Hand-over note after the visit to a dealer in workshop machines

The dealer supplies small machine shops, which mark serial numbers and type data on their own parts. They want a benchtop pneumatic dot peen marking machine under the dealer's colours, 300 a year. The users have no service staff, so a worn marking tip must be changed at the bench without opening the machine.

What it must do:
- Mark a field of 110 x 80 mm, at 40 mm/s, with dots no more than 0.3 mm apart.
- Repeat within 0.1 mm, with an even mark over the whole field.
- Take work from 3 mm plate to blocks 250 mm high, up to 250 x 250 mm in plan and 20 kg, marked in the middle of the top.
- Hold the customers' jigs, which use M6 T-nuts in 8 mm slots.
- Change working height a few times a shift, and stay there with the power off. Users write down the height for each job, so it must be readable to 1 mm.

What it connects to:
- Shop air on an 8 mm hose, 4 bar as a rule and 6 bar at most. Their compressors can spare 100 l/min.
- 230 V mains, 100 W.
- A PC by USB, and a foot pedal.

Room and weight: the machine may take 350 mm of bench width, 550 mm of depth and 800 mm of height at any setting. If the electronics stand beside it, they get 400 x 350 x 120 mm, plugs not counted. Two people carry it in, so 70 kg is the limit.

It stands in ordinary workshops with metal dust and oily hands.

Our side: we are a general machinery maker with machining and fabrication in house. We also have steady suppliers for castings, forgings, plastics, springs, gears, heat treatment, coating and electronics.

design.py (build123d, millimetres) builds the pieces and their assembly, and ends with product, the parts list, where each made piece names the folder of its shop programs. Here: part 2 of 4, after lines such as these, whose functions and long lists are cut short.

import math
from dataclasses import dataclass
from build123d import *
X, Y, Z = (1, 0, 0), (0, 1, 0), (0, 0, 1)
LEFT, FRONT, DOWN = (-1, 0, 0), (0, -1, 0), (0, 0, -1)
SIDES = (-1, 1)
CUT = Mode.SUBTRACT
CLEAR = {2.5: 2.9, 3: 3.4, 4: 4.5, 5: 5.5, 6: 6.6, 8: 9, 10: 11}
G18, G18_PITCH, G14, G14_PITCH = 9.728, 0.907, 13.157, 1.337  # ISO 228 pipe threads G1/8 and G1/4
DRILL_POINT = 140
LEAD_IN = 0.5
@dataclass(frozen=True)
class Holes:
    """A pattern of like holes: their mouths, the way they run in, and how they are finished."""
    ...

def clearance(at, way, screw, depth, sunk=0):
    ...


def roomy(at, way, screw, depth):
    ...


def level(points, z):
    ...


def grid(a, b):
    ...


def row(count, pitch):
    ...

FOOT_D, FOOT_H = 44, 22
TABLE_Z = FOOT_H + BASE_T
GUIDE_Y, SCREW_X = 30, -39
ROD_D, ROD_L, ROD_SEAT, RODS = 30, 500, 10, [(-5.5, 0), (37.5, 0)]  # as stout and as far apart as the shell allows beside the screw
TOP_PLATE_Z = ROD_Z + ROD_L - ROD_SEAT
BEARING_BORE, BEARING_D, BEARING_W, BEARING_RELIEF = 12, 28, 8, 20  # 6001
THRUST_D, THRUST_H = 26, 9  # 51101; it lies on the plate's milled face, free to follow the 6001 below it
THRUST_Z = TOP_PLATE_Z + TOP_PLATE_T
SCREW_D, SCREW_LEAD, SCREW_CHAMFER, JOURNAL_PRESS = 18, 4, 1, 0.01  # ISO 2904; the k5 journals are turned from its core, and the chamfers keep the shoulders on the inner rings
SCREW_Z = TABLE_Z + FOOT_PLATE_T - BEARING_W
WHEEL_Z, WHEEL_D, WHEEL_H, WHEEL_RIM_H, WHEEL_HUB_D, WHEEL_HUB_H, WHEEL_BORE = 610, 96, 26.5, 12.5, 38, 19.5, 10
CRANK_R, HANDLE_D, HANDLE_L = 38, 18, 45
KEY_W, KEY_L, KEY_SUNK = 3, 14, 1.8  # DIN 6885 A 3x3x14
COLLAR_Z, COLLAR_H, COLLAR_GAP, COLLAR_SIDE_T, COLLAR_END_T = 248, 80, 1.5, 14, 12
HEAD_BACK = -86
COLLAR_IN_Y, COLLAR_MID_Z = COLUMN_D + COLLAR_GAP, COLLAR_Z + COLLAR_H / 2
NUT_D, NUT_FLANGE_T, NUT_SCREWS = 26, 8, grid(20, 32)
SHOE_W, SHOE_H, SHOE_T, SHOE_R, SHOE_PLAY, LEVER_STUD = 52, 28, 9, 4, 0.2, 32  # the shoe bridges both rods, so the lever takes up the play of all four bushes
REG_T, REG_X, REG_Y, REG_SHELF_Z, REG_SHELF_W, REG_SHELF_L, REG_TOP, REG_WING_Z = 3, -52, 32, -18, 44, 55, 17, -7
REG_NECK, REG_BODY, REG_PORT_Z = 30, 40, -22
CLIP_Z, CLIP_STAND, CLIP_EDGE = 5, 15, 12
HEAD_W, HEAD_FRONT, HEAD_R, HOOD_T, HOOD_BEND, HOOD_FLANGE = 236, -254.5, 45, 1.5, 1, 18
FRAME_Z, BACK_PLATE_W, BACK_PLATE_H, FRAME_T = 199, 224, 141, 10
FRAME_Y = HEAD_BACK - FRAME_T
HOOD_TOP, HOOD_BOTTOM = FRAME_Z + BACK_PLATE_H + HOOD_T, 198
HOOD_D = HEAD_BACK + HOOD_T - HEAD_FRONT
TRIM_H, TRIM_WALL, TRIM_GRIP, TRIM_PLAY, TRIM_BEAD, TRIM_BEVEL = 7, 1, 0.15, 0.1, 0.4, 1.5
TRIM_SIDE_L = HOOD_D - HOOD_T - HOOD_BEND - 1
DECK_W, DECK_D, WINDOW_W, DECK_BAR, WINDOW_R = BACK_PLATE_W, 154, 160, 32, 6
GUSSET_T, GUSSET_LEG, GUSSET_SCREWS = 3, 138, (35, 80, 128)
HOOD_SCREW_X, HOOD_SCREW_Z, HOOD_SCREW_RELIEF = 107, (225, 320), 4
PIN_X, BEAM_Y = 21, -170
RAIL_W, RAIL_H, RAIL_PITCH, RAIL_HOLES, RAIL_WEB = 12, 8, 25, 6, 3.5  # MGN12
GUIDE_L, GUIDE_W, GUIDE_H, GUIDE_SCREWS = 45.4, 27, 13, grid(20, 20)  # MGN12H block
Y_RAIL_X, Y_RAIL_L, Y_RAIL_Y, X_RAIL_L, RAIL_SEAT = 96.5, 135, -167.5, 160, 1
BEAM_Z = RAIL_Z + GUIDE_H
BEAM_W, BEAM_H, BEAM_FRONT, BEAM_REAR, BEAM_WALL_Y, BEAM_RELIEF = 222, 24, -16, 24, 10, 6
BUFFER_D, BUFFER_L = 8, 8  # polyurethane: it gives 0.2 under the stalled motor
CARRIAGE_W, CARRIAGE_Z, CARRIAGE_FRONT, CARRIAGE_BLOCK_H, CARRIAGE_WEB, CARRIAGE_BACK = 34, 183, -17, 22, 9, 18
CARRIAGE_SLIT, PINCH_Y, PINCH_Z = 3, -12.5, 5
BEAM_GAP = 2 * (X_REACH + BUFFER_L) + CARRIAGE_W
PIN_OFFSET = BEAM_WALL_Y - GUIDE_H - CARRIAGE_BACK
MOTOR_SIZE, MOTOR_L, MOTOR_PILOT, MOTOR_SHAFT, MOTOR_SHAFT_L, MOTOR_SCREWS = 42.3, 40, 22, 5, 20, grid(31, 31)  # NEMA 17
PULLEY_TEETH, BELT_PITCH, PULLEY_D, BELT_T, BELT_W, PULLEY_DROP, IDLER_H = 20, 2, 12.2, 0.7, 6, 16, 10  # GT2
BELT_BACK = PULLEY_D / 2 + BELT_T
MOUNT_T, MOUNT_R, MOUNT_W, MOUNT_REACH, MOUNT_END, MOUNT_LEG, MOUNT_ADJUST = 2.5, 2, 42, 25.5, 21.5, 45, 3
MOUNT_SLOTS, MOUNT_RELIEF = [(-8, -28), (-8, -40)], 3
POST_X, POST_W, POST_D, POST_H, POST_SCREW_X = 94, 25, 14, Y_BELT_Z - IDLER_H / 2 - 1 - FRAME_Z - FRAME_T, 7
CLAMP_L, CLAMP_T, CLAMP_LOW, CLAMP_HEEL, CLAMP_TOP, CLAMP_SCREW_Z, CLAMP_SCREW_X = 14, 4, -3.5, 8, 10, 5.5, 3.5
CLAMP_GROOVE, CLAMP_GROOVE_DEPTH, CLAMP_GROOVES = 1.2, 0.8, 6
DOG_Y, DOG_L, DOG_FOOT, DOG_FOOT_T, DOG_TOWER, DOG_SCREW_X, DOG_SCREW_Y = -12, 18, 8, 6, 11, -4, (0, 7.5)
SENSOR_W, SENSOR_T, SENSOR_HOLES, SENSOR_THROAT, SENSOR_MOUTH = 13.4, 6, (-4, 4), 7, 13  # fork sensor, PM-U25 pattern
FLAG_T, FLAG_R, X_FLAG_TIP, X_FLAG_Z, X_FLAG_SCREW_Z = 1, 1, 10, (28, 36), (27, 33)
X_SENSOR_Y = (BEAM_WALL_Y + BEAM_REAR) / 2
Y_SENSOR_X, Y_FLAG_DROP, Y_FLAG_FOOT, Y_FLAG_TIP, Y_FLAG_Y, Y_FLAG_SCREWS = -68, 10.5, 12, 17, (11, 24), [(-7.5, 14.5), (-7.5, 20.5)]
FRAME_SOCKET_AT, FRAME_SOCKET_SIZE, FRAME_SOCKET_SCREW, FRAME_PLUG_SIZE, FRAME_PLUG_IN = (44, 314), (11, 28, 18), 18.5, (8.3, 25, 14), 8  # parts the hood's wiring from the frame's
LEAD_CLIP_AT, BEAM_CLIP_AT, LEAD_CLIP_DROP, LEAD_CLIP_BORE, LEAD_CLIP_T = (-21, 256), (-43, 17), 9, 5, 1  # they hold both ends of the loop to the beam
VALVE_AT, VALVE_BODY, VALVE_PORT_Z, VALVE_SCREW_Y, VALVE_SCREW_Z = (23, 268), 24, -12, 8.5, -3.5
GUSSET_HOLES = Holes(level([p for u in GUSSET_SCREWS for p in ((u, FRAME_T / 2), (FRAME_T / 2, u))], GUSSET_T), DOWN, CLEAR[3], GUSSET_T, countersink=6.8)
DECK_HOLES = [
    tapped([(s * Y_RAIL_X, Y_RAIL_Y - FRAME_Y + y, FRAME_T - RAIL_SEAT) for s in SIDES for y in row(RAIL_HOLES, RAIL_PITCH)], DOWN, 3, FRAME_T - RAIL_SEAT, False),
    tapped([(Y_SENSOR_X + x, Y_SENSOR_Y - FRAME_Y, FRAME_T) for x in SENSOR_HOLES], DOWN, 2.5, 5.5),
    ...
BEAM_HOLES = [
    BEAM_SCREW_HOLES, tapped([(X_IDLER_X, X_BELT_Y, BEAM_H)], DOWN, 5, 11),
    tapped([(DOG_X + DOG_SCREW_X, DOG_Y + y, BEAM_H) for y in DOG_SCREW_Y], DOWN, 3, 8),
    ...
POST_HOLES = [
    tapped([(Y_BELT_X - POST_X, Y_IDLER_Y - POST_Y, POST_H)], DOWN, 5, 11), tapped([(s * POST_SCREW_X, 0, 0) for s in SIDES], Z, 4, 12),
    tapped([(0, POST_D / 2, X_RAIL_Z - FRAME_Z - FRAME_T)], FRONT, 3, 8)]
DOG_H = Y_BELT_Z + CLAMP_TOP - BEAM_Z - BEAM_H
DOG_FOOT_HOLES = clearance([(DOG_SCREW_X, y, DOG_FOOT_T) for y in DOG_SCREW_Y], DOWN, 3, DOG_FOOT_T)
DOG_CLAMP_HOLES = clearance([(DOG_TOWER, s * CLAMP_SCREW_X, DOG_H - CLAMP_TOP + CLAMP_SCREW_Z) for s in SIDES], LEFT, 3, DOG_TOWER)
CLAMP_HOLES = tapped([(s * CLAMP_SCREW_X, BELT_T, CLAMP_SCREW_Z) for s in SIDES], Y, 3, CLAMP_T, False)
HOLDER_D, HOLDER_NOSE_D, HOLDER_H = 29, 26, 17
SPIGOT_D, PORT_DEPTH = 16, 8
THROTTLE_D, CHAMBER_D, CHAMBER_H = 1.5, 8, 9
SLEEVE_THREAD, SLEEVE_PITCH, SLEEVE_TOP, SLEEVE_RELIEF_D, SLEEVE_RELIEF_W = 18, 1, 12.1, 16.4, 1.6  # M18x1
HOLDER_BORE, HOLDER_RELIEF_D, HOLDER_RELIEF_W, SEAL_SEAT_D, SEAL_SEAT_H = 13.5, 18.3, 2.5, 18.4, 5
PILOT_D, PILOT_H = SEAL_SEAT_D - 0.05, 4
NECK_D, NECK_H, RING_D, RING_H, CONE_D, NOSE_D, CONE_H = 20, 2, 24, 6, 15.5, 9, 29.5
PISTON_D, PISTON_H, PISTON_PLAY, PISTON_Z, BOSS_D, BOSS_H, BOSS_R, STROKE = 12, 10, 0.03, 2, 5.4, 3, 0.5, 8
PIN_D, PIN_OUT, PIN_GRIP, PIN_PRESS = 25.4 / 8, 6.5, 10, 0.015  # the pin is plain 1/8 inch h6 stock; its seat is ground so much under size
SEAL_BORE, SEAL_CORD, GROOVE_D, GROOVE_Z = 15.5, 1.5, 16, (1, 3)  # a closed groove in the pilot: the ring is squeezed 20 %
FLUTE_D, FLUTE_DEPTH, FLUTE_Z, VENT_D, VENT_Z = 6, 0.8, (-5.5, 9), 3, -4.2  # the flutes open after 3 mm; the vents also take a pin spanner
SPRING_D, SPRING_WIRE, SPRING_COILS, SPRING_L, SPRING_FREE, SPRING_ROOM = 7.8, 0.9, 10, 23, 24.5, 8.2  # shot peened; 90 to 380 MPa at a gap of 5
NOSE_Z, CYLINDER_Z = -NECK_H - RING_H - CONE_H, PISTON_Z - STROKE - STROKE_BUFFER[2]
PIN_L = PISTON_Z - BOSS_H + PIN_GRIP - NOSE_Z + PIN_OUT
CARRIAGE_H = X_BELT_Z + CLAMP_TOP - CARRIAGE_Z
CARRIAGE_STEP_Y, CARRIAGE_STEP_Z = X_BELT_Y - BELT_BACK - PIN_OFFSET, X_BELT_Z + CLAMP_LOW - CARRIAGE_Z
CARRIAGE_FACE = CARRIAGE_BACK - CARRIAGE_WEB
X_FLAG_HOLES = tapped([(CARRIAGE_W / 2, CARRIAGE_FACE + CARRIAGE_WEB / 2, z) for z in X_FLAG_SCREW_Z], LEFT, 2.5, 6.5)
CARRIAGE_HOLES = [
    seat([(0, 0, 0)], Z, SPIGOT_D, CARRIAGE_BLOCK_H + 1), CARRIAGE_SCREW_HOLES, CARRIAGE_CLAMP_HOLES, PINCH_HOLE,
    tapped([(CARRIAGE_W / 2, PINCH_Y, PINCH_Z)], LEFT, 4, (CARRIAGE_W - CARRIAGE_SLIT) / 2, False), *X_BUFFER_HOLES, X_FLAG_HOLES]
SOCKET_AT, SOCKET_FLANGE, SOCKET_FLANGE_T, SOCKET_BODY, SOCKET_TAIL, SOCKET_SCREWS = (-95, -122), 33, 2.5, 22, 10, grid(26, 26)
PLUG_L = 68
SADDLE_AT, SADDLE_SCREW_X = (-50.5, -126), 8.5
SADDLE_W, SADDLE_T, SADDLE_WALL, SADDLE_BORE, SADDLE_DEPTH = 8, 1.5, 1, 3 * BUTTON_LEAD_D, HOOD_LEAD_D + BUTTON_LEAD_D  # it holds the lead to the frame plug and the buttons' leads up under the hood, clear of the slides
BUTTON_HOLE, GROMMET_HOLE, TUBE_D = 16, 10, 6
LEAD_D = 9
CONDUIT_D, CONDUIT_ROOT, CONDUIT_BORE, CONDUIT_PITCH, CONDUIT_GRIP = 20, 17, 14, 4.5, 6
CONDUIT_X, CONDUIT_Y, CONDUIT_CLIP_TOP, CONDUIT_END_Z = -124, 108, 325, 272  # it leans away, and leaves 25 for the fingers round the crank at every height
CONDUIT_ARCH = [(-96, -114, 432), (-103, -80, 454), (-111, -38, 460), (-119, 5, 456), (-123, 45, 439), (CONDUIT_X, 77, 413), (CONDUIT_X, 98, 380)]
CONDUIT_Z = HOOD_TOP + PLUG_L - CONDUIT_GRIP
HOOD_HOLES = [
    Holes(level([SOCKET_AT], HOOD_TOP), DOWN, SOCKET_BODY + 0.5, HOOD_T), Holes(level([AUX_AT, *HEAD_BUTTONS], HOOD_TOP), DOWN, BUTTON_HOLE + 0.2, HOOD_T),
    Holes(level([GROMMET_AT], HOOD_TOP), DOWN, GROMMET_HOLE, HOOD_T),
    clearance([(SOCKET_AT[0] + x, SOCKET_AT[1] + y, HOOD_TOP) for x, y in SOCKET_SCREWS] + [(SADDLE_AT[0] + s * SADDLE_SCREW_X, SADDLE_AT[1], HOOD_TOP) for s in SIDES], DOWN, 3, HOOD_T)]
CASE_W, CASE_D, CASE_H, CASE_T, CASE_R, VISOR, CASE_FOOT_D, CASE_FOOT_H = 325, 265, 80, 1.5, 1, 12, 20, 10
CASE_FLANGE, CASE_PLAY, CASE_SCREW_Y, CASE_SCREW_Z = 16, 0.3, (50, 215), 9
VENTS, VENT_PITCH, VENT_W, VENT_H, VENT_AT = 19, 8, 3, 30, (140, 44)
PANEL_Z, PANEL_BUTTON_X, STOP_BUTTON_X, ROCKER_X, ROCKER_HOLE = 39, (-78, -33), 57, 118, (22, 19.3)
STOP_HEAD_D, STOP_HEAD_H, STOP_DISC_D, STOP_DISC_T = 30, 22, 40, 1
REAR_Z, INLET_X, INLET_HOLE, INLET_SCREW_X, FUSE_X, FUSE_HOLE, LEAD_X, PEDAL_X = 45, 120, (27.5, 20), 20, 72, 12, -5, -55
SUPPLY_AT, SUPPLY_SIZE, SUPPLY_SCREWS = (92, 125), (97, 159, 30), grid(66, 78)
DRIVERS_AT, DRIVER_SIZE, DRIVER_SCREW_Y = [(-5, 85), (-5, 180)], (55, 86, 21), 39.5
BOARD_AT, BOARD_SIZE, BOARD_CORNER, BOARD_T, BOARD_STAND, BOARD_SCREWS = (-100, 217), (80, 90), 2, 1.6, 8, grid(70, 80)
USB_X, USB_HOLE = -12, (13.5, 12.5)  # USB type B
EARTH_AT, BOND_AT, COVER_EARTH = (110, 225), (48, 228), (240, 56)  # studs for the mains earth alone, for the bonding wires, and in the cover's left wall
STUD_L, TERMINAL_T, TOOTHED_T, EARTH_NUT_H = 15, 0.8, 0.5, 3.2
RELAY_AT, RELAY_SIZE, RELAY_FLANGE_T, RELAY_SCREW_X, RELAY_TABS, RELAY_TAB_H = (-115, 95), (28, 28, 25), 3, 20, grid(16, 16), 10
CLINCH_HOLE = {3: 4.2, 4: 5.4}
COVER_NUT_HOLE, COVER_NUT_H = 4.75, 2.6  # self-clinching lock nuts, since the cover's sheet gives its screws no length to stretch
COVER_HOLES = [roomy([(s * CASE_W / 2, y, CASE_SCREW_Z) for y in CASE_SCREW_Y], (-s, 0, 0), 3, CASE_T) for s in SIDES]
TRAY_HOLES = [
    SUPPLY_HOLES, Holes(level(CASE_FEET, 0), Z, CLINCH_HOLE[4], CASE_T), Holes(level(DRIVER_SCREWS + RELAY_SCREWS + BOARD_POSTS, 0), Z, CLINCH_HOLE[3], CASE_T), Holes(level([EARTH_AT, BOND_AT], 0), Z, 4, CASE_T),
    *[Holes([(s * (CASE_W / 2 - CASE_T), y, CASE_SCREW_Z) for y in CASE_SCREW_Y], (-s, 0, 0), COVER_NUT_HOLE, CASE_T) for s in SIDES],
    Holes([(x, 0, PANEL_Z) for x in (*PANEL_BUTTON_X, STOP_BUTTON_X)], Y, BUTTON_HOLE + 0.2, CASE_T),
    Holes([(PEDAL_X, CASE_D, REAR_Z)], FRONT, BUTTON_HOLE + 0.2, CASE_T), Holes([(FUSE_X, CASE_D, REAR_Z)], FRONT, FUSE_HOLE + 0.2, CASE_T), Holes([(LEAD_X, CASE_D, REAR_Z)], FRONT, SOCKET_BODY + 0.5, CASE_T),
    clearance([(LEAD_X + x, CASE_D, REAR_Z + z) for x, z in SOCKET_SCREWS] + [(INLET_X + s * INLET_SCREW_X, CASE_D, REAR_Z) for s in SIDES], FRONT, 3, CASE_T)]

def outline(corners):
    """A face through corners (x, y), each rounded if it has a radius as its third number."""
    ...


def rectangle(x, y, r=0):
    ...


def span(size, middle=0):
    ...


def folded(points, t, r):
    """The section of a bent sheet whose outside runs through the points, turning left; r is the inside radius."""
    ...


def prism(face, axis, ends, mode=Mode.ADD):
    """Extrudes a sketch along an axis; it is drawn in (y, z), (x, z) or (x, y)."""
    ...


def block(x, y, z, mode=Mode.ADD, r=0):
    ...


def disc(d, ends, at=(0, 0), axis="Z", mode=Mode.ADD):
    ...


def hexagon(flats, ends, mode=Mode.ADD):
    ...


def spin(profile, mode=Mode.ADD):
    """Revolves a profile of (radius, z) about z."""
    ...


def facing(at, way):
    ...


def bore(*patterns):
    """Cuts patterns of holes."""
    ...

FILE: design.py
def make_gusset():
    """Its legs are alike, so one piece serves both sides."""
    with BuildPart() as gusset:
        prism(outline([(0, 0, 1), (GUSSET_LEG, 0, 3), (GUSSET_LEG, FRAME_T, 3), (FRAME_T, GUSSET_LEG, 3), (0, GUSSET_LEG, 3)]), "Z", (0, GUSSET_T))
        bore(GUSSET_HOLES)
    return gusset.part


def deck_outline(rear=0):
    half = [(DECK_W / 2, rear), (DECK_W / 2, -DECK_D, 3), (WINDOW_W / 2, -DECK_D, 3), (WINDOW_W / 2, -DECK_BAR, WINDOW_R)]
    return outline(half + [(-x, *rest) for x, *rest in reversed(half)])


def rail_seats():
    return [rectangle(span(RAIL_W + 0.1, s * Y_RAIL_X), (Y_RAIL_Y - FRAME_Y - Y_RAIL_L / 2 - 3.5, 8), 3.2) for s in SIDES]


def make_deck():
    with BuildPart() as deck:
        prism(deck_outline(), "Z", (0, FRAME_T))
        for face in rail_seats():
            prism(face, "Z", (FRAME_T - RAIL_SEAT, FRAME_T), CUT)
        bore(*DECK_HOLES)
    return deck.part


def make_beam():
    with BuildPart() as beam:
        block(span(BEAM_W), (BEAM_FRONT, BEAM_REAR), (0, BEAM_H), r=2)
        block(span(BEAM_GAP), (BEAM_FRONT, BEAM_WALL_Y), (0, BEAM_H), CUT)
        for s in SIDES:  # reliefs for the rail's ends
            disc(BEAM_RELIEF + 0.4, (0, BEAM_H), (s * (BEAM_GAP / 2 - BEAM_RELIEF / 2 - 0.2), BEAM_WALL_Y), mode=CUT)
        bore(*BEAM_HOLES)
    return beam.part


def make_pin_carriage():
    with BuildPart() as carriage:
        prism(outline([(CARRIAGE_FRONT, 0), (CARRIAGE_BACK, 0), (CARRIAGE_BACK, CARRIAGE_STEP_Z), (CARRIAGE_STEP_Y, CARRIAGE_STEP_Z), (CARRIAGE_STEP_Y, CARRIAGE_H),
                       (CARRIAGE_FACE, CARRIAGE_H), (CARRIAGE_FACE, CARRIAGE_BLOCK_H), (CARRIAGE_FRONT, CARRIAGE_BLOCK_H)]), "X", span(CARRIAGE_W))
        block(span(CARRIAGE_SLIT), (CARRIAGE_FRONT, 0), (0, CARRIAGE_BLOCK_H), CUT)
        bore(*CARRIAGE_HOLES)
    return carriage.part


def make_motor_bracket():
    with BuildPart() as bracket:
        prism(folded([(MOUNT_END, 0), (-MOUNT_REACH - MOUNT_T, 0), (-MOUNT_REACH - MOUNT_T, -MOUNT_LEG)], MOUNT_T, MOUNT_R), "X", span(MOUNT_W))
        fillet(bracket.edges().filter_by(Axis.Z).group_by(Axis.Y)[-1] + bracket.edges().filter_by(Axis.Y).group_by(Axis.Z)[0], 2)
        # the slots tension the belt
        for (x, y), d in [((0, 0), MOTOR_PILOT + 1), *[(p, CLEAR[3]) for p in MOTOR_SCREWS]]:
            prism(rectangle(span(d, x), span(d + MOUNT_ADJUST, y), d / 2), "Z", (-MOUNT_T, 0), CUT)
        for x, z in MOUNT_SLOTS:
            prism(rectangle(span(CLEAR[4] + MOUNT_ADJUST, x), span(CLEAR[4], z), CLEAR[4] / 2), "Y", (-MOUNT_REACH - MOUNT_T, -MOUNT_REACH), CUT)
    return bracket.part


def make_idler_post():
    with BuildPart() as post:
        block(span(POST_W), span(POST_D), (0, POST_H))
        bore(*POST_HOLES)
    return post.part


def make_belt_dog():
    with BuildPart() as dog:
        prism(outline([(-DOG_FOOT, 0), (DOG_TOWER, 0), (DOG_TOWER, DOG_H), (0, DOG_H), (0, DOG_FOOT_T), (-DOG_FOOT, DOG_FOOT_T)]), "Y", (-CLAMP_L / 2, DOG_L - CLAMP_L / 2))
        bore(DOG_FOOT_HOLES, DOG_CLAMP_HOLES)
    return dog.part


def clamp_grooves():
    return [rectangle(span(CLAMP_GROOVE, x), (CLAMP_LOW - 2, BELT_W / 2 + 0.3), CLAMP_GROOVE / 2) for x in row(CLAMP_GROOVES, BELT_PITCH)]


def make_belt_clamp():
    """Its heel stands on the carrier, and its screws press the grooved jaw onto the belt's teeth."""
    with BuildPart() as clamp:
        prism(outline([(BELT_T, CLAMP_LOW), (BELT_T + CLAMP_T, CLAMP_LOW), (BELT_T + CLAMP_T, CLAMP_TOP), (0, CLAMP_TOP), (0, CLAMP_HEEL), (BELT_T, CLAMP_HEEL)]), "X", span(CLAMP_L))
        for face in clamp_grooves():
            prism(face, "Y", (BELT_T, BELT_T + CLAMP_GROOVE_DEPTH), CUT)
        bore(CLAMP_HOLES)
    return clamp.part


X_FLAG_SCREW_HOLES = clearance([(x + FLAG_T, y, z) for x, y, z in X_FLAG_HOLES.at], LEFT, 2.5, FLAG_T)
Y_FLAG_SCREW_HOLES = clearance(level(Y_FLAG_SCREWS, -FLAG_T), Z, 2.5, FLAG_T)


def make_x_flag():
    x, y = CARRIAGE_W / 2 + FLAG_T, X_SENSOR_Y - PIN_OFFSET + FLAG_T / 2
    with BuildPart() as flag:
        prism(folded([(x, CARRIAGE_FACE), (x, y), (X_FLAG_TIP, y)], FLAG_T, FLAG_R), "Z", X_FLAG_Z)
        block((x - FLAG_T, x), (CARRIAGE_FACE, CARRIAGE_BACK), (X_FLAG_SCREW_Z[0] - 3, X_FLAG_Z[0]))
        bore(X_FLAG_SCREW_HOLES)
    return flag.part


def make_y_flag():
    with BuildPart() as flag:
        prism(folded([(FLAG_T / 2, -Y_FLAG_DROP), (FLAG_T / 2, 0), (-Y_FLAG_FOOT, 0)], FLAG_T, FLAG_R), "Y", Y_FLAG_Y)
        block(span(FLAG_T), (Y_FLAG_TIP, BEAM_REAR), (-Y_FLAG_DROP, -5), CUT)
        bore(Y_FLAG_SCREW_HOLES)
    return flag.part


def holder_outside():
    r = SPIGOT_D / 2 - 0.01
    return [(HOLDER_NOSE_D / 2 - LEAD_IN, -HOLDER_H), (HOLDER_NOSE_D / 2, -HOLDER_H + LEAD_IN), (HOLDER_D / 2, -3), (HOLDER_D / 2, 0), (r, 0), (r, CARRIAGE_BLOCK_H - LEAD_IN), (r - LEAD_IN, CARRIAGE_BLOCK_H)]


def seal_seat():
    r = SEAL_SEAT_D / 2
    return [(r + 0.4, -HOLDER_H), (r, 0.8 - HOLDER_H), (r, SEAL_SEAT_H - HOLDER_H)]


PORT_CORE, PORT_CORE_DEPTH = 8.8, 11.5


def make_holder():
    floor, point = HOLDER_BORE - HOLDER_H, 0.5 / math.tan(math.radians(DRILL_POINT / 2))
    with BuildPart() as holder:
        spin([(0, -HOLDER_H), *holder_outside(), (0, CARRIAGE_BLOCK_H)])
        disc(SLEEVE_THREAD, (-HOLDER_H, floor), mode=CUT)
        disc(HOLDER_RELIEF_D, (floor - HOLDER_RELIEF_W, floor), mode=CUT)
        spin([(0, -HOLDER_H), *seal_seat(), (0, SEAL_SEAT_H - HOLDER_H)], CUT)
        disc(G18, (CARRIAGE_BLOCK_H - PORT_DEPTH, CARRIAGE_BLOCK_H), mode=CUT)
        z = CARRIAGE_BLOCK_H - PORT_CORE_DEPTH
        spin([(0, z - point * PORT_CORE), (PORT_CORE / 2, z), (PORT_CORE / 2, CARRIAGE_BLOCK_H), (0, CARRIAGE_BLOCK_H)], CUT)
        spin([(0, floor), (CHAMBER_D / 2, floor), (CHAMBER_D / 2, floor + CHAMBER_H), (0, floor + CHAMBER_H + point * CHAMBER_D)], CUT)
        disc(THROTTLE_D, (floor, CARRIAGE_BLOCK_H), mode=CUT)
    return holder.part


def sleeve_outside():
    ring, z = RING_D / 2, -NECK_H - RING_H
    return [(NOSE_D / 2, NOSE_Z), (CONE_D / 2, z), (ring - LEAD_IN, z), (ring, z + LEAD_IN), (ring, -NECK_H - LEAD_IN), (ring - LEAD_IN, -NECK_H), (NECK_D / 2, -NECK_H), (NECK_D / 2, 0),
            (PILOT_D / 2, 0), (PILOT_D / 2, PILOT_H), (SLEEVE_THREAD / 2, PILOT_H + SLEEVE_PITCH), (SLEEVE_THREAD / 2, SLEEVE_TOP - LEAD_IN), (SLEEVE_THREAD / 2 - LEAD_IN, SLEEVE_TOP)]


VENT_HOLES = [Holes([Vector(0, 0, VENT_Z) - Vector(way) * RING_D / 2], way, VENT_D, RING_D / 2 - PISTON_D / 2 + 0.5) for way in (FRONT, X)]


def make_sleeve():
    r = PISTON_D / 2 + FLUTE_DEPTH - FLUTE_D / 2
    with BuildPart() as sleeve:
        spin([(0, NOSE_Z), *sleeve_outside(), (0, SLEEVE_TOP)])
        for d, ends in ((GROOVE_D, GROOVE_Z), (SLEEVE_RELIEF_D, (PILOT_H, PILOT_H + SLEEVE_RELIEF_W))):
            revolve(Plane.XZ * rectangle((d / 2, NECK_D / 2), ends), Axis.Z, mode=CUT)
        disc(PISTON_D, (CYLINDER_Z, SLEEVE_TOP), mode=CUT)
        disc(SPRING_ROOM, (PISTON_Z - SPRING_L, 0), mode=CUT)
        disc(PIN_D + 0.03, (NOSE_Z, 0), mode=CUT)
        for at in ((r, 0), (0, r), (-r, 0), (0, -r)):
            disc(FLUTE_D, FLUTE_Z, at, mode=CUT)
        bore(*VENT_HOLES)
    return sleeve.part


PIN_SEAT = Holes([(0, 0, -BOSS_H)], Z, PIN_D - PIN_PRESS, PIN_GRIP - 0.6, "ream", True)


def piston_outside(stock=0):
    r, edge = (PISTON_D - PISTON_PLAY) / 2 + stock, 0.3 + stock
    return [(BOSS_D / 2 - 0.3, -BOSS_H), (BOSS_D / 2, 0.3 - BOSS_H), (BOSS_D / 2, 0, BOSS_R), (r - edge, 0), (r, edge), (r, PISTON_H - edge), (r - edge, PISTON_H)]


def make_piston():
    with BuildPart() as piston:
        spin([(0, -BOSS_H), *piston_outside(), (0, PISTON_H)])
        for d, depth in ((PIN_SEAT.d, PIN_SEAT.depth), (PIN_SEAT.core, PIN_GRIP)):  # the pin bears on a flat floor
            disc(d, (-BOSS_H, depth - BOSS_H), mode=CUT)
    return piston.part


def make_return_spring():
    return make_ring(SPRING_D - 2 * SPRING_WIRE, SPRING_D, SPRING_L)


def make_hood():
    """Top and front in one sheet; it is drawn where it stands in the head."""
    with BuildPart() as hood:
        prism(folded([(HEAD_FRONT + HOOD_D, HOOD_TOP), (HEAD_FRONT, HOOD_TOP), (HEAD_FRONT, HOOD_BOTTOM)], HOOD_T, HEAD_R - HOOD_T), "X", span(HEAD_W))
        bore(*HOOD_HOLES)
    return hood.part


CHEEK_HOLES = roomy([(HOOD_SCREW_X, HEAD_BACK + HOOD_T, z) for z in HOOD_SCREW_Z], FRONT, 4, HOOD_T)


def make_right_cheek():
    w, front, rear, top = HEAD_W / 2, HEAD_FRONT + HOOD_T, HEAD_FRONT + HOOD_D, HOOD_TOP - HOOD_T
    with BuildPart() as cheek:
        prism(folded([(w, front), (w, rear), (w - HOOD_FLANGE, rear)], HOOD_T, HOOD_BEND), "Z", (HOOD_BOTTOM, top))
        prism(outline([(front, HOOD_BOTTOM), (rear, HOOD_BOTTOM), (rear, top), (front, top, HEAD_R - HOOD_T)]), "X", (0, w), Mode.INTERSECT)
        bore(CHEEK_HOLES)
    return cheek.part


def make_left_cheek():
    with BuildPart() as cheek:
        add(mirror(make_right_cheek(), Plane.YZ, mode=Mode.PRIVATE))
    return cheek.part


def trim_section():
    """Across the hood's edge; its outside is toward -u, and its lips pinch the sheet. The inner lip is bevelled, so it hooks nothing as the hood is lifted."""
    out, slot, lip, top = HOOD_T / 2 + TRIM_WALL, HOOD_T / 2 + TRIM_PLAY, HOOD_T / 2 - TRIM_GRIP, TRIM_H - TRIM_WALL
    jaw = [(slot, top), (lip, top - 0.6), (lip, top - 1.6), (slot, top - 3), (slot, 0)]
    return [(-out, -TRIM_WALL), (out, -TRIM_WALL), (out, top - TRIM_BEVEL), *jaw, *[(-u, z) for u, z in reversed(jaw)], (-out, top), (-out - TRIM_BEAD, top / 2)]


def make_trim(length, start, end):
    """Along x from 0; an end is mitred (1) or square (0)."""
    over = 5
    with BuildPart() as trim:
        prism(outline(trim_section()), "X", (-over, length + over))
        prism(outline([(-over * start, -over), (length + over * end, -over), (length - over * end, over), (over * start, over)]), "Z", span(2 * TRIM_H), Mode.INTERSECT)
    return trim.part


def make_front_trim():
    return make_trim(HEAD_W - HOOD_T, 1, 1)


def make_right_trim():
    return make_trim(TRIM_SIDE_L, 1, 0)


def make_left_trim():
    return make_trim(TRIM_SIDE_L, 0, 1)


# ================================================================ Controller
USB_Z = BOARD_STAND + BOARD_T + 5.5

def make_tray():
    inside, bend, top = CASE_W / 2 - CASE_T, CASE_T + CASE_R, CASE_H - CASE_T - CASE_PLAY
    with BuildPart() as tray:
        prism(folded([(0, top), (0, 0), (CASE_D, 0), (CASE_D, top)], CASE_T, CASE_R), "X", span(2 * (inside - bend)))
        for y in (0, CASE_D - CASE_T):
            w = inside - CASE_PLAY
            prism(outline([(-w, bend + CASE_T), (w, bend + CASE_T), (w, top, 2), (-w, top, 2)]), "Y", (y, y + CASE_T))
        prism(folded([(-inside, CASE_FLANGE), (-inside, 0), (inside, 0), (inside, CASE_FLANGE)], CASE_T, CASE_R), "Y", (2 * bend, CASE_D - 2 * bend))
        bore(*TRAY_HOLES)
        prism(rectangle(span(ROCKER_HOLE[0], ROCKER_X), span(ROCKER_HOLE[1], PANEL_Z)), "Y", (0, CASE_T), CUT)
        prism(rectangle(span(INLET_HOLE[0], INLET_X), span(INLET_HOLE[1], REAR_Z), 2), "Y", (CASE_D - CASE_T, CASE_D), CUT)
        prism(rectangle(span(USB_HOLE[0], BOARD_AT[0] + USB_X), span(USB_HOLE[1], USB_Z), 0.5), "Y", (CASE_D - CASE_T, CASE_D), CUT)
    return tray.part


def make_cover():
    w, bend = CASE_W / 2, CASE_T + CASE_R
    with BuildPart() as cover:
        prism(folded([(w, 0), (w, CASE_H), (-w, CASE_H), (-w, 0)], CASE_T, CASE_R), "Y", (-VISOR, CASE_D))
        prism(outline([(-VISOR, 0), (0, 0), (-VISOR, CASE_H - 2 * bend)]), "X", span(CASE_W), CUT)
        vents = [Pos(-w, 0, 0) * (Plane.YZ * rectangle(span(VENT_W, VENT_AT[0] + y), span(VENT_H, VENT_AT[1]), VENT_W / 2)) for y in row(VENTS, VENT_PITCH)]
        extrude(vents, CASE_W, dir=X, mode=CUT)
        bore(*COVER_HOLES, Holes([(-w, *COVER_EARTH)], X, 4, CASE_T))
    return cover.part


def make_motion_board():
    with BuildPart() as board:
        block(span(BOARD_SIZE[0]), span(BOARD_SIZE[1]), (0, BOARD_T), r=BOARD_CORNER)
        bore(Holes(level(BOARD_SCREWS, 0), Z, 3.2, BOARD_T))
    return board.part


# ================================================================ Standard fasteners
def shank(d, length):
    tip = min(0.12 * d, 0.6)
    return [(0, -length), (d / 2 - tip, -length), (d / 2, tip - length)]


def make_cap_screw(d, length):
    head, key = {2.5: (4.5, 2), 3: (5.5, 2.5), 4: (7, 3), 5: (8.5, 4), 6: (10, 5), 8: (13, 6), 10: (16, 8)}[d]
    with BuildPart() as screw:
        spin([*shank(d, length), (d / 2, 0), (head / 2, 0), (head / 2, 0.9 * d), (0.45 * head, d), (0, d)])
        hexagon(key, (0.45 * d, d), CUT)
    return screw.part


def make_button_screw(d, length):
    head, high, key = {3: (5.7, 1.65, 2), 4: (7.6, 2.2, 2.5), 5: (9.5, 2.75, 3), 6: (10.5, 3.3, 4), 8: (14, 4.4, 5)}[d]
    with BuildPart() as screw:
        spin([*shank(d, length), (d / 2, 0), (head / 2, 0), (head / 2, 0.15 * high), (0.38 * head, 0.75 * high, 0.25 * head), (0.6 * key, high), (0, high)])
        hexagon(key, (0.4 * high, high), CUT)
    return screw.part


def make_countersunk_screw(d, length):
    with BuildPart() as screw:
        spin([*shank(d, length), (d / 2, -0.62 * d), (1.12 * d, 0), (0, 0)])
        hexagon(0.625 * d, (-0.44 * d, 0), CUT)
    return screw.part


def make_set_screw(d, length):
    with BuildPart() as screw:
        spin([*shank(d, length), (d / 2, 0), (0, 0)])
        hexagon(d / 2, (-0.39 * length, 0), CUT)
    return screw.part


def make_nut(d, flats, high):
    edge = min(0.08 * flats, high / 4)
    with BuildPart() as nut:
        hexagon(flats, (0, high))
        spin([(d / 2, 0), (flats / 2, 0), (0.6 * flats, edge), (0.6 * flats, high - edge), (flats / 2, high), (d / 2, high)], Mode.INTERSECT)
    return nut.part


def make_self_locking_nut():
    with BuildPart() as nut:
        add(make_nut(4, 7, 3.2))
        spin([(2, 3.2), (3.3, 3.2), (3.3, 4.4), (2.8, 5), (2, 5)])
    return nut.part


def make_dome_nut():
    with BuildPart() as nut:
        hexagon(13, (0, 6.4))
        spin([(0, 6.4), (6.15, 6.4), (6.15, 16, 6.1), (0, 16)])
        disc(8, (0, 9.6), mode=CUT)
    return nut.part


def make_ring(inside, outside, high, edge=0):
    with BuildPart() as ring:
        disc(outside, (0, high))
        if edge:
            chamfer(ring.edges().filter_by(GeomType.CIRCLE), edge)
        disc(inside, (0, high), mode=CUT)
    return ring.part


def make_dowel(d, length):
    with BuildPart() as dowel:
        disc(d, (0, length))
        chamfer(dowel.edges().filter_by(GeomType.CIRCLE), d / 10)
    return dowel.part


def make_clinch_nut(d):
    body, high = {3: (6.3, 1.5), 4: (7.9, 2)}[d]
    with BuildPart() as nut:
        spin([(d / 2, -0.9), (CLINCH_HOLE[d] / 2, -0.9), (CLINCH_HOLE[d] / 2, 0), (body / 2, 0), (body / 2, high), (d / 2, high)])
    return nut.part


def make_cover_nut():
    """The two halves of its slit crown are set inward, and grip the screw's thread."""
    with BuildPart() as nut:
        disc(COVER_NUT_HOLE, (-0.9, COVER_NUT_H))
        hexagon(6.35, (0, COVER_NUT_H / 2))
        block(span(0.5), span(COVER_NUT_HOLE), (COVER_NUT_H / 2, COVER_NUT_H), CUT)
        disc(3, (-0.9, COVER_NUT_H), mode=CUT)
    return nut.part


def make_stud():
    with BuildPart() as stud:
        spin([(0, 0), (2, 0), (2, STUD_L - 0.5), (1.55, STUD_L), (0, STUD_L)])
    return stud.part


def make_ring_terminal():
    with BuildPart() as terminal:
        disc(8, (0, TERMINAL_T))
        block((0, 8), span(4), (0, TERMINAL_T))
        disc(4.4, (7, 15), (0, 2.2), "X")
        disc(4.3, (0, TERMINAL_T), mode=CUT)
    return terminal.part


def make_o_ring():
    with BuildPart() as ring:
        Torus((SEAL_BORE + SEAL_CORD) / 2, SEAL_CORD / 2)
    return ring.part


# ================================================================ Bought parts of the stand
def make_foot():
    with BuildPart() as foot:
        spin([(0, -FOOT_H), (FOOT_D / 2 - 0.5, -FOOT_H, 2), (FOOT_D / 2, 0), (4, 0), (4, 8.5), (3.5, 9), (0, 9)])
    return foot.part


LOCK_THREAD_Z, WHEEL_SEAT_H, WHEEL_STUD = THRUST_Z + THRUST_H - 1, WHEEL_HUB_H - 0.5, 10


def make_lead_screw():
    j, k5, w = BEARING_BORE / 2, (BEARING_BORE + JOURNAL_PRESS) / 2, WHEEL_BORE / 2
    top, wheel, shoulder = TOP_PLATE_Z - SCREW_Z, WHEEL_Z - SCREW_Z, SCREW_D / 2 - SCREW_CHAMFER
    end = wheel + WHEEL_SEAT_H + WHEEL_STUD
    with BuildPart() as screw:  # the trapezoidal thread is left plain
        spin([(0, 0), (k5 - LEAD_IN, 0), (k5, LEAD_IN), (k5, BEARING_W), (shoulder, BEARING_W), (SCREW_D / 2, BEARING_W + SCREW_CHAMFER), (SCREW_D / 2, top - SCREW_CHAMFER), (shoulder, top),
              (k5, top), (k5, top + BEARING_W), (j, top + BEARING_W), (j, wheel), (w - 0.01, wheel),
              (w - 0.01, wheel + WHEEL_SEAT_H), (4, wheel + WHEEL_SEAT_H), (4, end - LEAD_IN), (4 - LEAD_IN, end), (0, end)])
        prism(rectangle(span(KEY_W), span(KEY_L, wheel + WHEEL_HUB_H / 2), KEY_W / 2), "X", (w - KEY_SUNK, w), CUT)
    return screw.part


def make_key():
    with BuildPart() as key:
        prism(rectangle(span(KEY_W), span(KEY_L), KEY_W / 2), "X", (0, KEY_W))
    return key.part


NUT_FLANGE_HOLES = clearance(level(NUT_SCREWS, -NUT_FLANGE_T), Z, 5, NUT_FLANGE_T)


def make_lead_nut():
    with BuildPart() as nut:
        disc(48, (-NUT_FLANGE_T, 0))
        block(span(34), span(48), (-NUT_FLANGE_T, 0), Mode.INTERSECT)
        disc(NUT_D - 0.1, (0, 30))
        disc(SCREW_D + 0.1, (-NUT_FLANGE_T, 30), mode=CUT)
        bore(NUT_FLANGE_HOLES)
    return nut.part


def make_handwheel():
    r, hub, under = WHEEL_D / 2, WHEEL_HUB_D / 2, WHEEL_H - WHEEL_RIM_H
    with BuildPart() as wheel:
        spin([(WHEEL_BORE / 2, 0), (hub - 1, 0, 0.5), (hub - 1, 4.5), (hub, 5.5), (hub + 10, under, 3), (r, under, 1.5), (r, WHEEL_H, 2), (r - 17, WHEEL_H, 2), (r - 22, WHEEL_HUB_H, 2), (WHEEL_BORE / 2, WHEEL_HUB_H)])
        block((0, WHEEL_BORE / 2 + 1.4), span(KEY_W + 0.02), (0, WHEEL_HUB_H), CUT)
        disc(6, (WHEEL_H - 10.5, WHEEL_H), (CRANK_R, 0), mode=CUT)
    return wheel.part


def make_handle_spindle():
    with BuildPart() as spindle:
        spin([*shank(6, 9), (3, 0), (5.5, 0), (5.5, 1.5), (3, 1.5), (3, HANDLE_L - 6), (4.5, HANDLE_L - 6), (4.5, HANDLE_L - 1), (0, HANDLE_L - 1)])
        hexagon(4, (HANDLE_L - 4, HANDLE_L), CUT)
    return spindle.part


def make_handle_grip():
    r = HANDLE_D / 2
    with BuildPart() as grip:
        spin([(3.05, 1.6), (r - 2, 1.6), (r + 0.1, 0.65 * HANDLE_L, 120), (r - 0.4, HANDLE_L, 2), (4.7, HANDLE_L), (4.7, HANDLE_L - 6.1), (3.05, HANDLE_L - 6.1)])
    return grip.part


def make_clamp_lever():
    with BuildPart() as lever:
        spin([*shank(8, LEVER_STUD), (4, 0), (6.5, 0), (6.5, 6), (9, 7), (9, 30, 3), (0, 30)])
        prism(outline([(0, 16), (65, 31, 2), (65, 37, 2), (0, 28)]), "X", span(11))
    return lever.part


def make_regulator():
    with BuildPart() as body:
        block(span(REG_BODY), span(REG_BODY), (-REG_BODY, 0), r=4)
        disc(REG_NECK, (0, 12))
        spin([(0, 12), (14, 12), (13, 45, 3), (0, 45)])
        disc(12, (20, 27), (0, REG_PORT_Z), "Y")
        disc(42, (27, 48), (0, REG_PORT_Z), "Y")
        disc(37, (46, 48), (0, REG_PORT_Z), "Y", CUT)
        for ends in ((-20, -10), (10, 20)):
            disc(G14, ends, (0, REG_PORT_Z), "X", CUT)
        disc(5, span(REG_BODY), (0, REG_PORT_Z), "X", CUT)
        spin([(r, z - REG_BODY, *rest) for r, z, *rest in ((0, 0), (17, 0), (16, -55, 8), (6, -55), (6, -72), (0, -72))])  # filter bowl and drain
    return body.part


def make_push_fitting(thread, flats, tube):
    """A straight push-in fitting; the tube goes in from +z."""
    with BuildPart() as fitting:
        disc(thread, (-6, 0))
        hexagon(flats, (0, 7))
        spin([(0, 7), (tube / 2 + 2.7, 7), (tube / 2 + 2.7, 15), (tube / 2 + 1, 15), (tube / 2 + 1, 16.5), (tube / 2 + 2.7, 16.5), (tube / 2 + 2.7, 18), (0, 18)])
        disc(tube, (4, 18), mode=CUT)
        disc(4, (-6, 4), mode=CUT)
    return fitting.part


def conduit_path():
    """From inside the plug over the head and down beside the collar; it is drawn where it stands in the head."""
    mouth, clip = (*SOCKET_AT, HOOD_TOP + PLUG_L), (CONDUIT_X, CONDUIT_Y, CONDUIT_CLIP_TOP)
    with BuildLine() as path:
        Line((*SOCKET_AT, CONDUIT_Z), mouth)
        Spline(mouth, *CONDUIT_ARCH, clip, tangents=(Z, DOWN), tangent_scalars=(1, 1))
        Line(clip, (CONDUIT_X, CONDUIT_Y, CONDUIT_END_Z))
    return path.wire()


def make_conduit():
    path = conduit_path()
    ribs = round(path.length / CONDUIT_PITCH)
    section = lambda u, d: Face(Wire.make_circle(d / 2, Plane(path @ u, x_dir=Vector(X) - (path % u) * (path % u).X, z_dir=path % u)))
    rib = ((0, CONDUIT_ROOT), (0.3, CONDUIT_ROOT), (0.42, CONDUIT_D), (0.88, CONDUIT_D))
    with BuildPart() as conduit:
        loft([section((k + u) / ribs, d) for k in range(ribs) for u, d in rib] + [section(1, CONDUIT_ROOT)], ruled=True, clean=False)
        sweep(section(0, CONDUIT_BORE), path, mode=CUT, clean=False)
    return conduit.part


def make_conduit_clip():
    """Round the conduit's axis; its foot is toward +y."""
    with BuildPart() as clip:
        disc(CONDUIT_D + 5, span(14))
        block(span(18), (0, CLIP_STAND), span(14))
        disc(CONDUIT_D, span(14), mode=CUT)
        block(span(CONDUIT_D - 3), (-CONDUIT_D, 0), span(14), CUT)
        disc(8.4, (0, CLIP_STAND - 2.5), axis="Y", mode=CUT)
        disc(CLEAR[4], (0, CLIP_STAND), axis="Y", mode=CUT)
    return clip.part


# ================================================================ Bought parts of the head
def rail_holes():
    return clearance([(x, 0, RAIL_H) for x in row(RAIL_HOLES, RAIL_PITCH)], DOWN, 3, RAIL_H, RAIL_H - RAIL_WEB)


def rail_section(play=0):
    w, top = RAIL_W / 2 + play, RAIL_H + play
    half = [(w, 0), (w, 4.6), (w - 0.9, 5.2), (w - 0.9, 6.2), (w, 6.8), (w, top)]
    return outline(half + [(-y, z) for y, z in reversed(half)])


def make_rail(length):
    with BuildPart() as rail:
        prism(rail_section(), "X", span(length))
        bore(rail_holes())
    return rail.part


def make_guide_block():
    with BuildPart() as guide:
        block(span(32.4), span(GUIDE_W), (3, GUIDE_H))
        block(span(GUIDE_L), span(GUIDE_W - 1), (3.3, GUIDE_H - 0.5))  # end caps and wipers
        prism(rail_section(0.03), "X", span(GUIDE_L), CUT)
        bore(Holes(level(GUIDE_SCREWS, GUIDE_H), DOWN, 3, 4))
    return guide.part


def make_motor():
    """Its face is at z = 0, its shaft points down, and its plug faces -y."""
    with BuildPart() as motor:
        for ends, corner in (((0, 9), 4), ((9, MOTOR_L - 10), 6), ((MOTOR_L - 10, MOTOR_L), 4)):
            a, b = MOTOR_SIZE / 2, MOTOR_SIZE / 2 - corner
            prism(outline([(a, -b), (a, b), (b, a), (-b, a), (-a, b), (-a, -b), (-b, -a), (b, -a)]), "Z", ends)
        disc(MOTOR_PILOT, (-2, 0))
        block(span(16), (-MOTOR_SIZE / 2 - 6, 0), (MOTOR_L - 10, MOTOR_L - 1))
        disc(MOTOR_SHAFT + 0.06, (-2, MOTOR_L - 2), mode=CUT)
        bore(Holes(level(MOTOR_SCREWS, 0), Z, 3, 4.5))
    return motor.part


def make_motor_shaft():
    with BuildPart() as shaft:
        disc(MOTOR_SHAFT, (-MOTOR_SHAFT_L, MOTOR_L - 2.1))
        block((MOTOR_SHAFT / 2 - 0.5, MOTOR_SHAFT), span(MOTOR_SHAFT), (-MOTOR_SHAFT_L, -4), CUT)
    return shaft.part


def belt_teeth():
    """The toothed waist of a pulley, about z = 0."""
    disc(PULLEY_D, span(BELT_W + 1))
    with PolarLocations(PULLEY_D / 2 - 0.2, PULLEY_TEETH):
        Cylinder(0.55, BELT_W + 1, mode=CUT)


PULLEY_SCREW_Z = 7.5


def make_pulley():
    with BuildPart() as pulley:
        belt_teeth()
        disc(16, (-4.7, -3.5))
        disc(16, (3.5, 11.3))
        disc(MOTOR_SHAFT + 0.02, (-4.7, 11.3), mode=CUT)
        disc(3, (0, 8), (0, PULLEY_SCREW_Z), "X", CUT)
    return pulley.part


def make_idler():
    with BuildPart() as idler:
        belt_teeth()
        for s in SIDES:
            disc(18, span(0.8, s * 3.9))
        disc(7.06, span(IDLER_H), mode=CUT)
    return idler.part


def make_belt(centres):
    with BuildPart() as belt:  # its teeth are left off
        for r, mode in ((BELT_BACK, Mode.ADD), (PULLEY_D / 2, CUT)):
            prism(rectangle((-r, centres + r), (-r, r), r), "Z", span(BELT_W), mode)
    return belt.part


SENSOR_SCREW_HOLES = Holes([(0, y, SENSOR_T) for y in SENSOR_HOLES], DOWN, 3.2, SENSOR_T)  # their play sets the switching point


def make_sensor():
    with BuildPart() as sensor:
        block((-3, SENSOR_MOUTH), span(SENSOR_W), (0, SENSOR_T))
        block((SENSOR_THROAT, SENSOR_MOUTH), span(6), (0, SENSOR_T), CUT)
        bore(SENSOR_SCREW_HOLES)
    return sensor.part


FRAME_SOCKET_HOLES = clearance([(0, s * FRAME_SOCKET_SCREW, 3) for s in SIDES], DOWN, 3, 3)


def make_frame_socket():
    (w, d, h), (a, b, _) = FRAME_SOCKET_SIZE, FRAME_PLUG_SIZE
    with BuildPart() as socket:
        block(span(w), span(2 * FRAME_SOCKET_SCREW + 8), (0, 3), r=2)
        block(span(w), span(d), (3, h))
        block(span(a + 0.2), span(b + 0.2), (h - FRAME_PLUG_IN, h), CUT)
        prism(outline([(w / 2, h - 4), (w / 2 + 0.8, h - 4), (w / 2, h - 1)]), "Y", span(3))  # the ramp that the plug's latch drops behind
        bore(FRAME_SOCKET_HOLES)
    return socket.part


def make_frame_plug():
    """Drawn in its socket's frame."""
    (w, _, h), (a, b, c) = FRAME_SOCKET_SIZE, FRAME_PLUG_SIZE
    floor, latch = h - FRAME_PLUG_IN, w / 2 + 0.9
    with BuildPart() as plug:
        block(span(a), span(b), (floor, floor + c))
        prism(outline([(0, h + 2), (latch, h + 2), (latch, h - 4), (latch - 0.7, h - 4), (latch - 0.7, h - 5), (latch + 1, h - 6), (latch + 1, floor + c), (latch, floor + c), (latch, h + 3), (0, h + 3)]), "Y", span(4))
    return plug.part


def make_lead_clip():
    """Its screw is at the origin, and the leads run along x."""
    r = LEAD_CLIP_BORE / 2 + LEAD_CLIP_T
    with BuildPart() as clip:
        block(span(8), (-LEAD_CLIP_DROP, 4), (0, 2 * LEAD_CLIP_T))
        disc(2 * r, span(8), (-LEAD_CLIP_DROP, r), "X")
        disc(LEAD_CLIP_BORE, span(8), (-LEAD_CLIP_DROP, r), "X", CUT)
        disc(CLEAR[3], (0, 2 * LEAD_CLIP_T), mode=CUT)
    return clip.part


SADDLE_HOLES = clearance([(s * SADDLE_SCREW_X, 0, SADDLE_T) for s in SIDES], DOWN, 3, SADDLE_T)


def make_saddle():
    """The leads run along y."""
    r = SADDLE_BORE / 2
    arch = lambda wall: outline([(-r - wall, 0), (r + wall, 0), (r + wall, SADDLE_DEPTH + wall, r + wall), (-r - wall, SADDLE_DEPTH + wall, r + wall)])
    with BuildPart() as saddle:
        block(span(2 * SADDLE_SCREW_X + SADDLE_W), span(SADDLE_W), (0, SADDLE_T), r=2)
        prism(arch(SADDLE_WALL), "Y", span(SADDLE_W))
        prism(arch(0), "Y", span(SADDLE_W), CUT)
        bore(SADDLE_HOLES)
    return saddle.part


def make_buffer():
    with BuildPart() as buffer:
        spin([*shank(3, 6), (1.5, 0), (BUFFER_D / 2, 0), (BUFFER_D / 2, BUFFER_L, 1), (0, BUFFER_L)])
    return buffer.part


def make_pin():
    """Its point, of 60 degrees, is at the origin."""
    with BuildPart() as pin:
        spin([(0, 0), (0.2, 0), (PIN_D / 2, (PIN_D / 2 - 0.2) / math.tan(math.radians(30))), (PIN_D / 2, PIN_L - 1), (PIN_D / 2 - 0.3, PIN_L), (0, PIN_L)])
    return pin.part


VALVE_L = 62
VALVE_HOLES = clearance([(VALVE_BODY / 2, s * VALVE_SCREW_Y, VALVE_SCREW_Z) for s in SIDES], LEFT, 3, VALVE_BODY)


def make_valve():
    """From z = 0 toward -z: body with the ports, coil with its plug, and the exhaust at the end."""
    with BuildPart() as valve:
        block(span(VALVE_BODY), span(VALVE_BODY), (-23, 0), r=1.5)
        block(span(22), span(VALVE_BODY), (-54, -23), r=4)
        block((0, 34), span(21), (-52, -27), r=3)
        disc(14, (-VALVE_L, -54))
        disc(5, (-VALVE_L, 6 - VALVE_L), mode=CUT)
        for ends in ((-VALVE_BODY / 2, -4), (4, VALVE_BODY / 2)):
            disc(G18, ends, (0, VALVE_PORT_Z), "Y", CUT)
        disc(2.5, span(VALVE_BODY), (0, VALVE_PORT_Z), "Y", CUT)
        bore(VALVE_HOLES)
    return valve.part


def make_silencer():
    with BuildPart() as silencer:
        disc(5, (-4, 0))
        hexagon(8, (0, 3))
        spin([(0, 3), (3.6, 3), (3, 7, 1), (0, 7)])
    return silencer.part


ELBOW_Z, ELBOW_L = 10, 19


def make_elbow():
    """A swivel elbow; the tube goes in from +x."""
    with BuildPart() as elbow:
        disc(G18, (-6, 0))
        hexagon(13, (0, 4))
        disc(10, (4, ELBOW_Z + 5.6))
        disc(11, (0, ELBOW_L), (0, ELBOW_Z), "X")
        disc(TUBE_D, (6, ELBOW_L), (0, ELBOW_Z), "X", CUT)
        disc(3.6, (0, 6), (0, ELBOW_Z), "X", CUT)
        disc(4, (-6, ELBOW_Z + 2.5), mode=CUT)
    return elbow.part


SOCKET_SCREW_HOLES = clearance(level(SOCKET_SCREWS, SOCKET_FLANGE_T), DOWN, 3, SOCKET_FLANGE_T)
SOCKET_THREAD, SOCKET_TOP = 26, 20


def make_socket():
    with BuildPart() as socket:
        block(span(SOCKET_FLANGE), span(SOCKET_FLANGE), (0, SOCKET_FLANGE_T), r=2.5)
        disc(SOCKET_THREAD, (0, SOCKET_TOP))
        disc(SOCKET_BODY, (-SOCKET_TAIL, 0))
        bore(SOCKET_SCREW_HOLES)
    return socket.part


def make_plug(conduit):
    """Drawn in its socket's frame: coupling ring, tapered shell, and a gland whose nut closes a clamping insert on the lead."""
    with BuildPart() as plug:
        spin([(0, 7), (14, 7), (15.5, 10), (15.5, 21), (14.5, 23), (14.5, 26), (11.5, 50), (12.5, 51), (12.5, PLUG_L - 1), (11.5, PLUG_L), (0, PLUG_L)])
        hexagon(25, (54, PLUG_L - 1.5))
        spin([(15, 54), (13, 54), (15, 56)], CUT)
        with PolarLocations(15.7, 30), Locations((0, 0, 15.5)):
            Box(1.2, 1.2, 11, rotation=(0, 0, 45), mode=CUT)
        disc(SOCKET_THREAD, (7, SOCKET_TOP), mode=CUT)
        disc(LEAD_D, (40, PLUG_L), mode=CUT)
        if conduit:
            floor = PLUG_L - CONDUIT_GRIP  # a claw ring snaps behind the conduit's first rib
            spin([(0, floor), (CONDUIT_D / 2, floor), (CONDUIT_D / 2, floor + 4.6), (CONDUIT_D / 2 - 0.5, floor + 4.6), (CONDUIT_D / 2 - 0.5, floor + 5), (CONDUIT_D / 2 + 0.3, PLUG_L), (0, PLUG_L)], CUT)
    return plug.part


BUTTON_L, AUX_L = 24, 13


def make_button():
    with BuildPart() as button:
        spin([(0, -BUTTON_L), (6, -BUTTON_L), (6, -18), (BUTTON_HOLE / 2, -18), (BUTTON_HOLE / 2, 0), (9.2, 0), (9.2, 0.6), (7.6, 1.8), (6, 1.8), (6, 0.8), (5.5, 0.8), (5.5, 1.8), (0, 2)])
    return button.part


def make_stop_button():
    """Its mushroom latches when struck and is twisted out; its terminals lie level with the other buttons'."""
    rear, r = -BUTTON_L - STOP_DISC_T, STOP_HEAD_D / 2
    with BuildPart() as stop:
        spin([(0, rear), (6, rear), (6, -18), (BUTTON_HOLE / 2, -18), (BUTTON_HOLE / 2, 0), (9.5, 0), (9.5, 2), (7, 2), (7, 10), (r, 12), (r, STOP_HEAD_H - 4, 3), (0, STOP_HEAD_H)])
    return stop.part


def make_round_socket():
    with BuildPart() as socket:
        spin([(0, -AUX_L), (6, -AUX_L), (6, -9), (BUTTON_HOLE / 2, -9), (BUTTON_HOLE / 2, 0), (9.5, 0), (9.5, 2), (7.3, 2.5), (7.3, 8), (6.8, 8.5), (6, 8.5), (6, 1), (0, 1)])
        for s in SIDES:
            disc(1.5, (1, 7), (s * 2.8, 0))
    return socket.part


def make_grommet():
    hole, t = GROMMET_HOLE / 2, HOOD_T
    with BuildPart() as grommet:
        spin([(TUBE_D / 2, 1.6), (7, 1.6, 1), (7, 0), (hole, 0), (hole, -t), (7, -t), (7, -t - 1.6, 1), (TUBE_D / 2, -t - 1.6)])
    return grommet.part


# ================================================================ Bought parts of the controller
def make_case_foot():
    with BuildPart() as foot:
        spin([(CLEAR[4] / 2, 0), (CASE_FOOT_D / 2, 0), (CASE_FOOT_D / 2 - 1, -CASE_FOOT_H, 3), (4.5, -CASE_FOOT_H), (4.5, -4), (CLEAR[4] / 2, -4)])
    return foot.part


def make_rocker():
    w, h = ROCKER_HOLE[0] - 0.2, ROCKER_HOLE[1] - 0.2
    with BuildPart() as rocker:
        block(span(24), span(21), (0, 2), r=1)
        block(span(w), span(h), (-14, 0))
        prism(outline([(-7, 2), (7, 2), (7, 2.6), (0, 3.4), (-7, 5.6)]), "X", span(18))
        for s in SIDES:  # its snap wings
            prism(outline([(s * w / 2, -CASE_T), (s * (w / 2 + 0.6), -CASE_T), (s * w / 2, -8)]), "Y", span(8))
        for x, y in grid(10, 9):
            block(span(4.8, x), span(0.8, y), (-21, -14))
    return rocker.part


INLET_SCREW_HOLES = clearance([(s * INLET_SCREW_X, 0, 3) for s in SIDES], DOWN, 3, 3)


def make_inlet():
    with BuildPart() as inlet:
        prism(outline([(-27, 0, 4), (-14, -11.5, 2), (14, -11.5, 2), (27, 0, 4), (14, 11.5, 2), (-14, 11.5, 2)]), "Z", (0, 3))
        block(span(INLET_HOLE[0] - 0.4), span(INLET_HOLE[1] - 0.4), (-17, 0), r=2)
        prism(outline([(-12.2, -8), (12.2, -8), (12.2, 3), (7, 8), (-7, 8), (-12.2, 3)]), "Z", (-14, 3), CUT)
        for x, y in ((-7, -2), (7, -2), (0, 2)):
            block(span(2, x), span(4, y), (-25, -1))
        bore(INLET_SCREW_HOLES)
    return inlet.part


def make_fuse_holder():
    with BuildPart() as holder:
        spin([(0, -30), (3, -30), (5, -24), (5, -10), (FUSE_HOLE / 2, -10), (FUSE_HOLE / 2, 0), (7.5, 0), (7.5, 3), (6.5, 3), (6.5, 11, 1), (0, 11)])
    return holder.part


def make_supply():
    w, d, h = SUPPLY_SIZE
    with BuildPart() as supply:
        block(span(w), span(d), (0, h))
        block((1.5 - w / 2, w / 2 - 1.5), (d / 2 - 16, d / 2), (6, h), CUT)
        block(span(68), (d / 2 - 15, d / 2 - 1), (6, 18))  # terminals: -V -V +V +V, earth, N, L
        with Locations((0, -8, h)), GridLocations(10, 30, 8, 4):
            Box(3, 22, 2, mode=CUT)
        bore(Holes(level(SUPPLY_SCREWS, 0), Z, 3, 6))
    return supply.part


DRIVER_HOLES = clearance([(0, s * DRIVER_SCREW_Y, 3) for s in SIDES], DOWN, 3, 3)


def make_driver():
    w, d, h = DRIVER_SIZE
    with BuildPart() as driver:
        block(span(w), span(d), (0, 3), r=2)
        block(span(w), span(d - 16), (3, h), r=1)
        for y in (-18, 18):  # plugs for the signals, and for supply and motor
            block((-w / 2 - 9, 0), span(24, y), (5, 16))
        bore(DRIVER_HOLES)
    return driver.part


def make_relay():
    w, d, h = RELAY_SIZE
    with BuildPart() as relay:
        block(span(2 * RELAY_SCREW_X + 10), span(14), (0, RELAY_FLANGE_T), r=3)
        block(span(w), span(d), (0, h), r=1.5)
        for x, y in RELAY_TABS:  # the contact's on the right, the coil's on the left
            block(span(0.8, x), span(6.3, y), (h, h + RELAY_TAB_H))
        bore(clearance([(s * RELAY_SCREW_X, 0, RELAY_FLANGE_T) for s in SIDES], DOWN, 3, RELAY_FLANGE_T))
    return relay.part


# ================================================================ Assembly
if __name__ == "__main__":
    table, head = Pos(0, 0, TABLE_Z), Pos(0, 0, 0)
    foot_plate, top_plate, nut_block = Pos(0, GUIDE_Y, TABLE_Z), Pos(0, GUIDE_Y, TOP_PLATE_Z), Pos(0, GUIDE_Y, COLLAR_Z)
    screw_at = lambda z: Pos(SCREW_X, GUIDE_Y, z)
    crank = screw_at(WHEEL_Z + WHEEL_H) * Pos(CRANK_R, 0, 0)
    collar_back, collar_front = Pos(0, COLLAR_IN_Y, COLLAR_MID_Z), Pos(0, HEAD_BACK, COLLAR_MID_Z)
    LEVER_Y = GUIDE_Y + ROD_D / 2 + SHOE_T + LEVER_STUD
    reg_bracket = collar_back * Pos(0, COLLAR_END_T, 0)
    regulator = reg_bracket * Pos(REG_X, REG_Y, REG_SHELF_Z)
    outlet, inlet_port = (regulator * facing((s * REG_BODY / 2, 0, REG_PORT_Z), (s, 0, 0)) for s in SIDES)
    clip = Pos(CONDUIT_X, CONDUIT_Y, COLLAR_MID_Z + CLIP_Z) * Rot(0, 0, -90)
    back_plate, deck, beam = Pos(0, HEAD_BACK, FRAME_Z), Pos(0, FRAME_Y, FRAME_Z), Pos(0, BEAM_Y, BEAM_Z)
    gussets = [Plane((s * DECK_W / 2, HEAD_BACK, FRAME_Z), x_dir=leg, z_dir=(s, 0, 0)).location for s, leg in zip(SIDES, (FRONT, Z))]
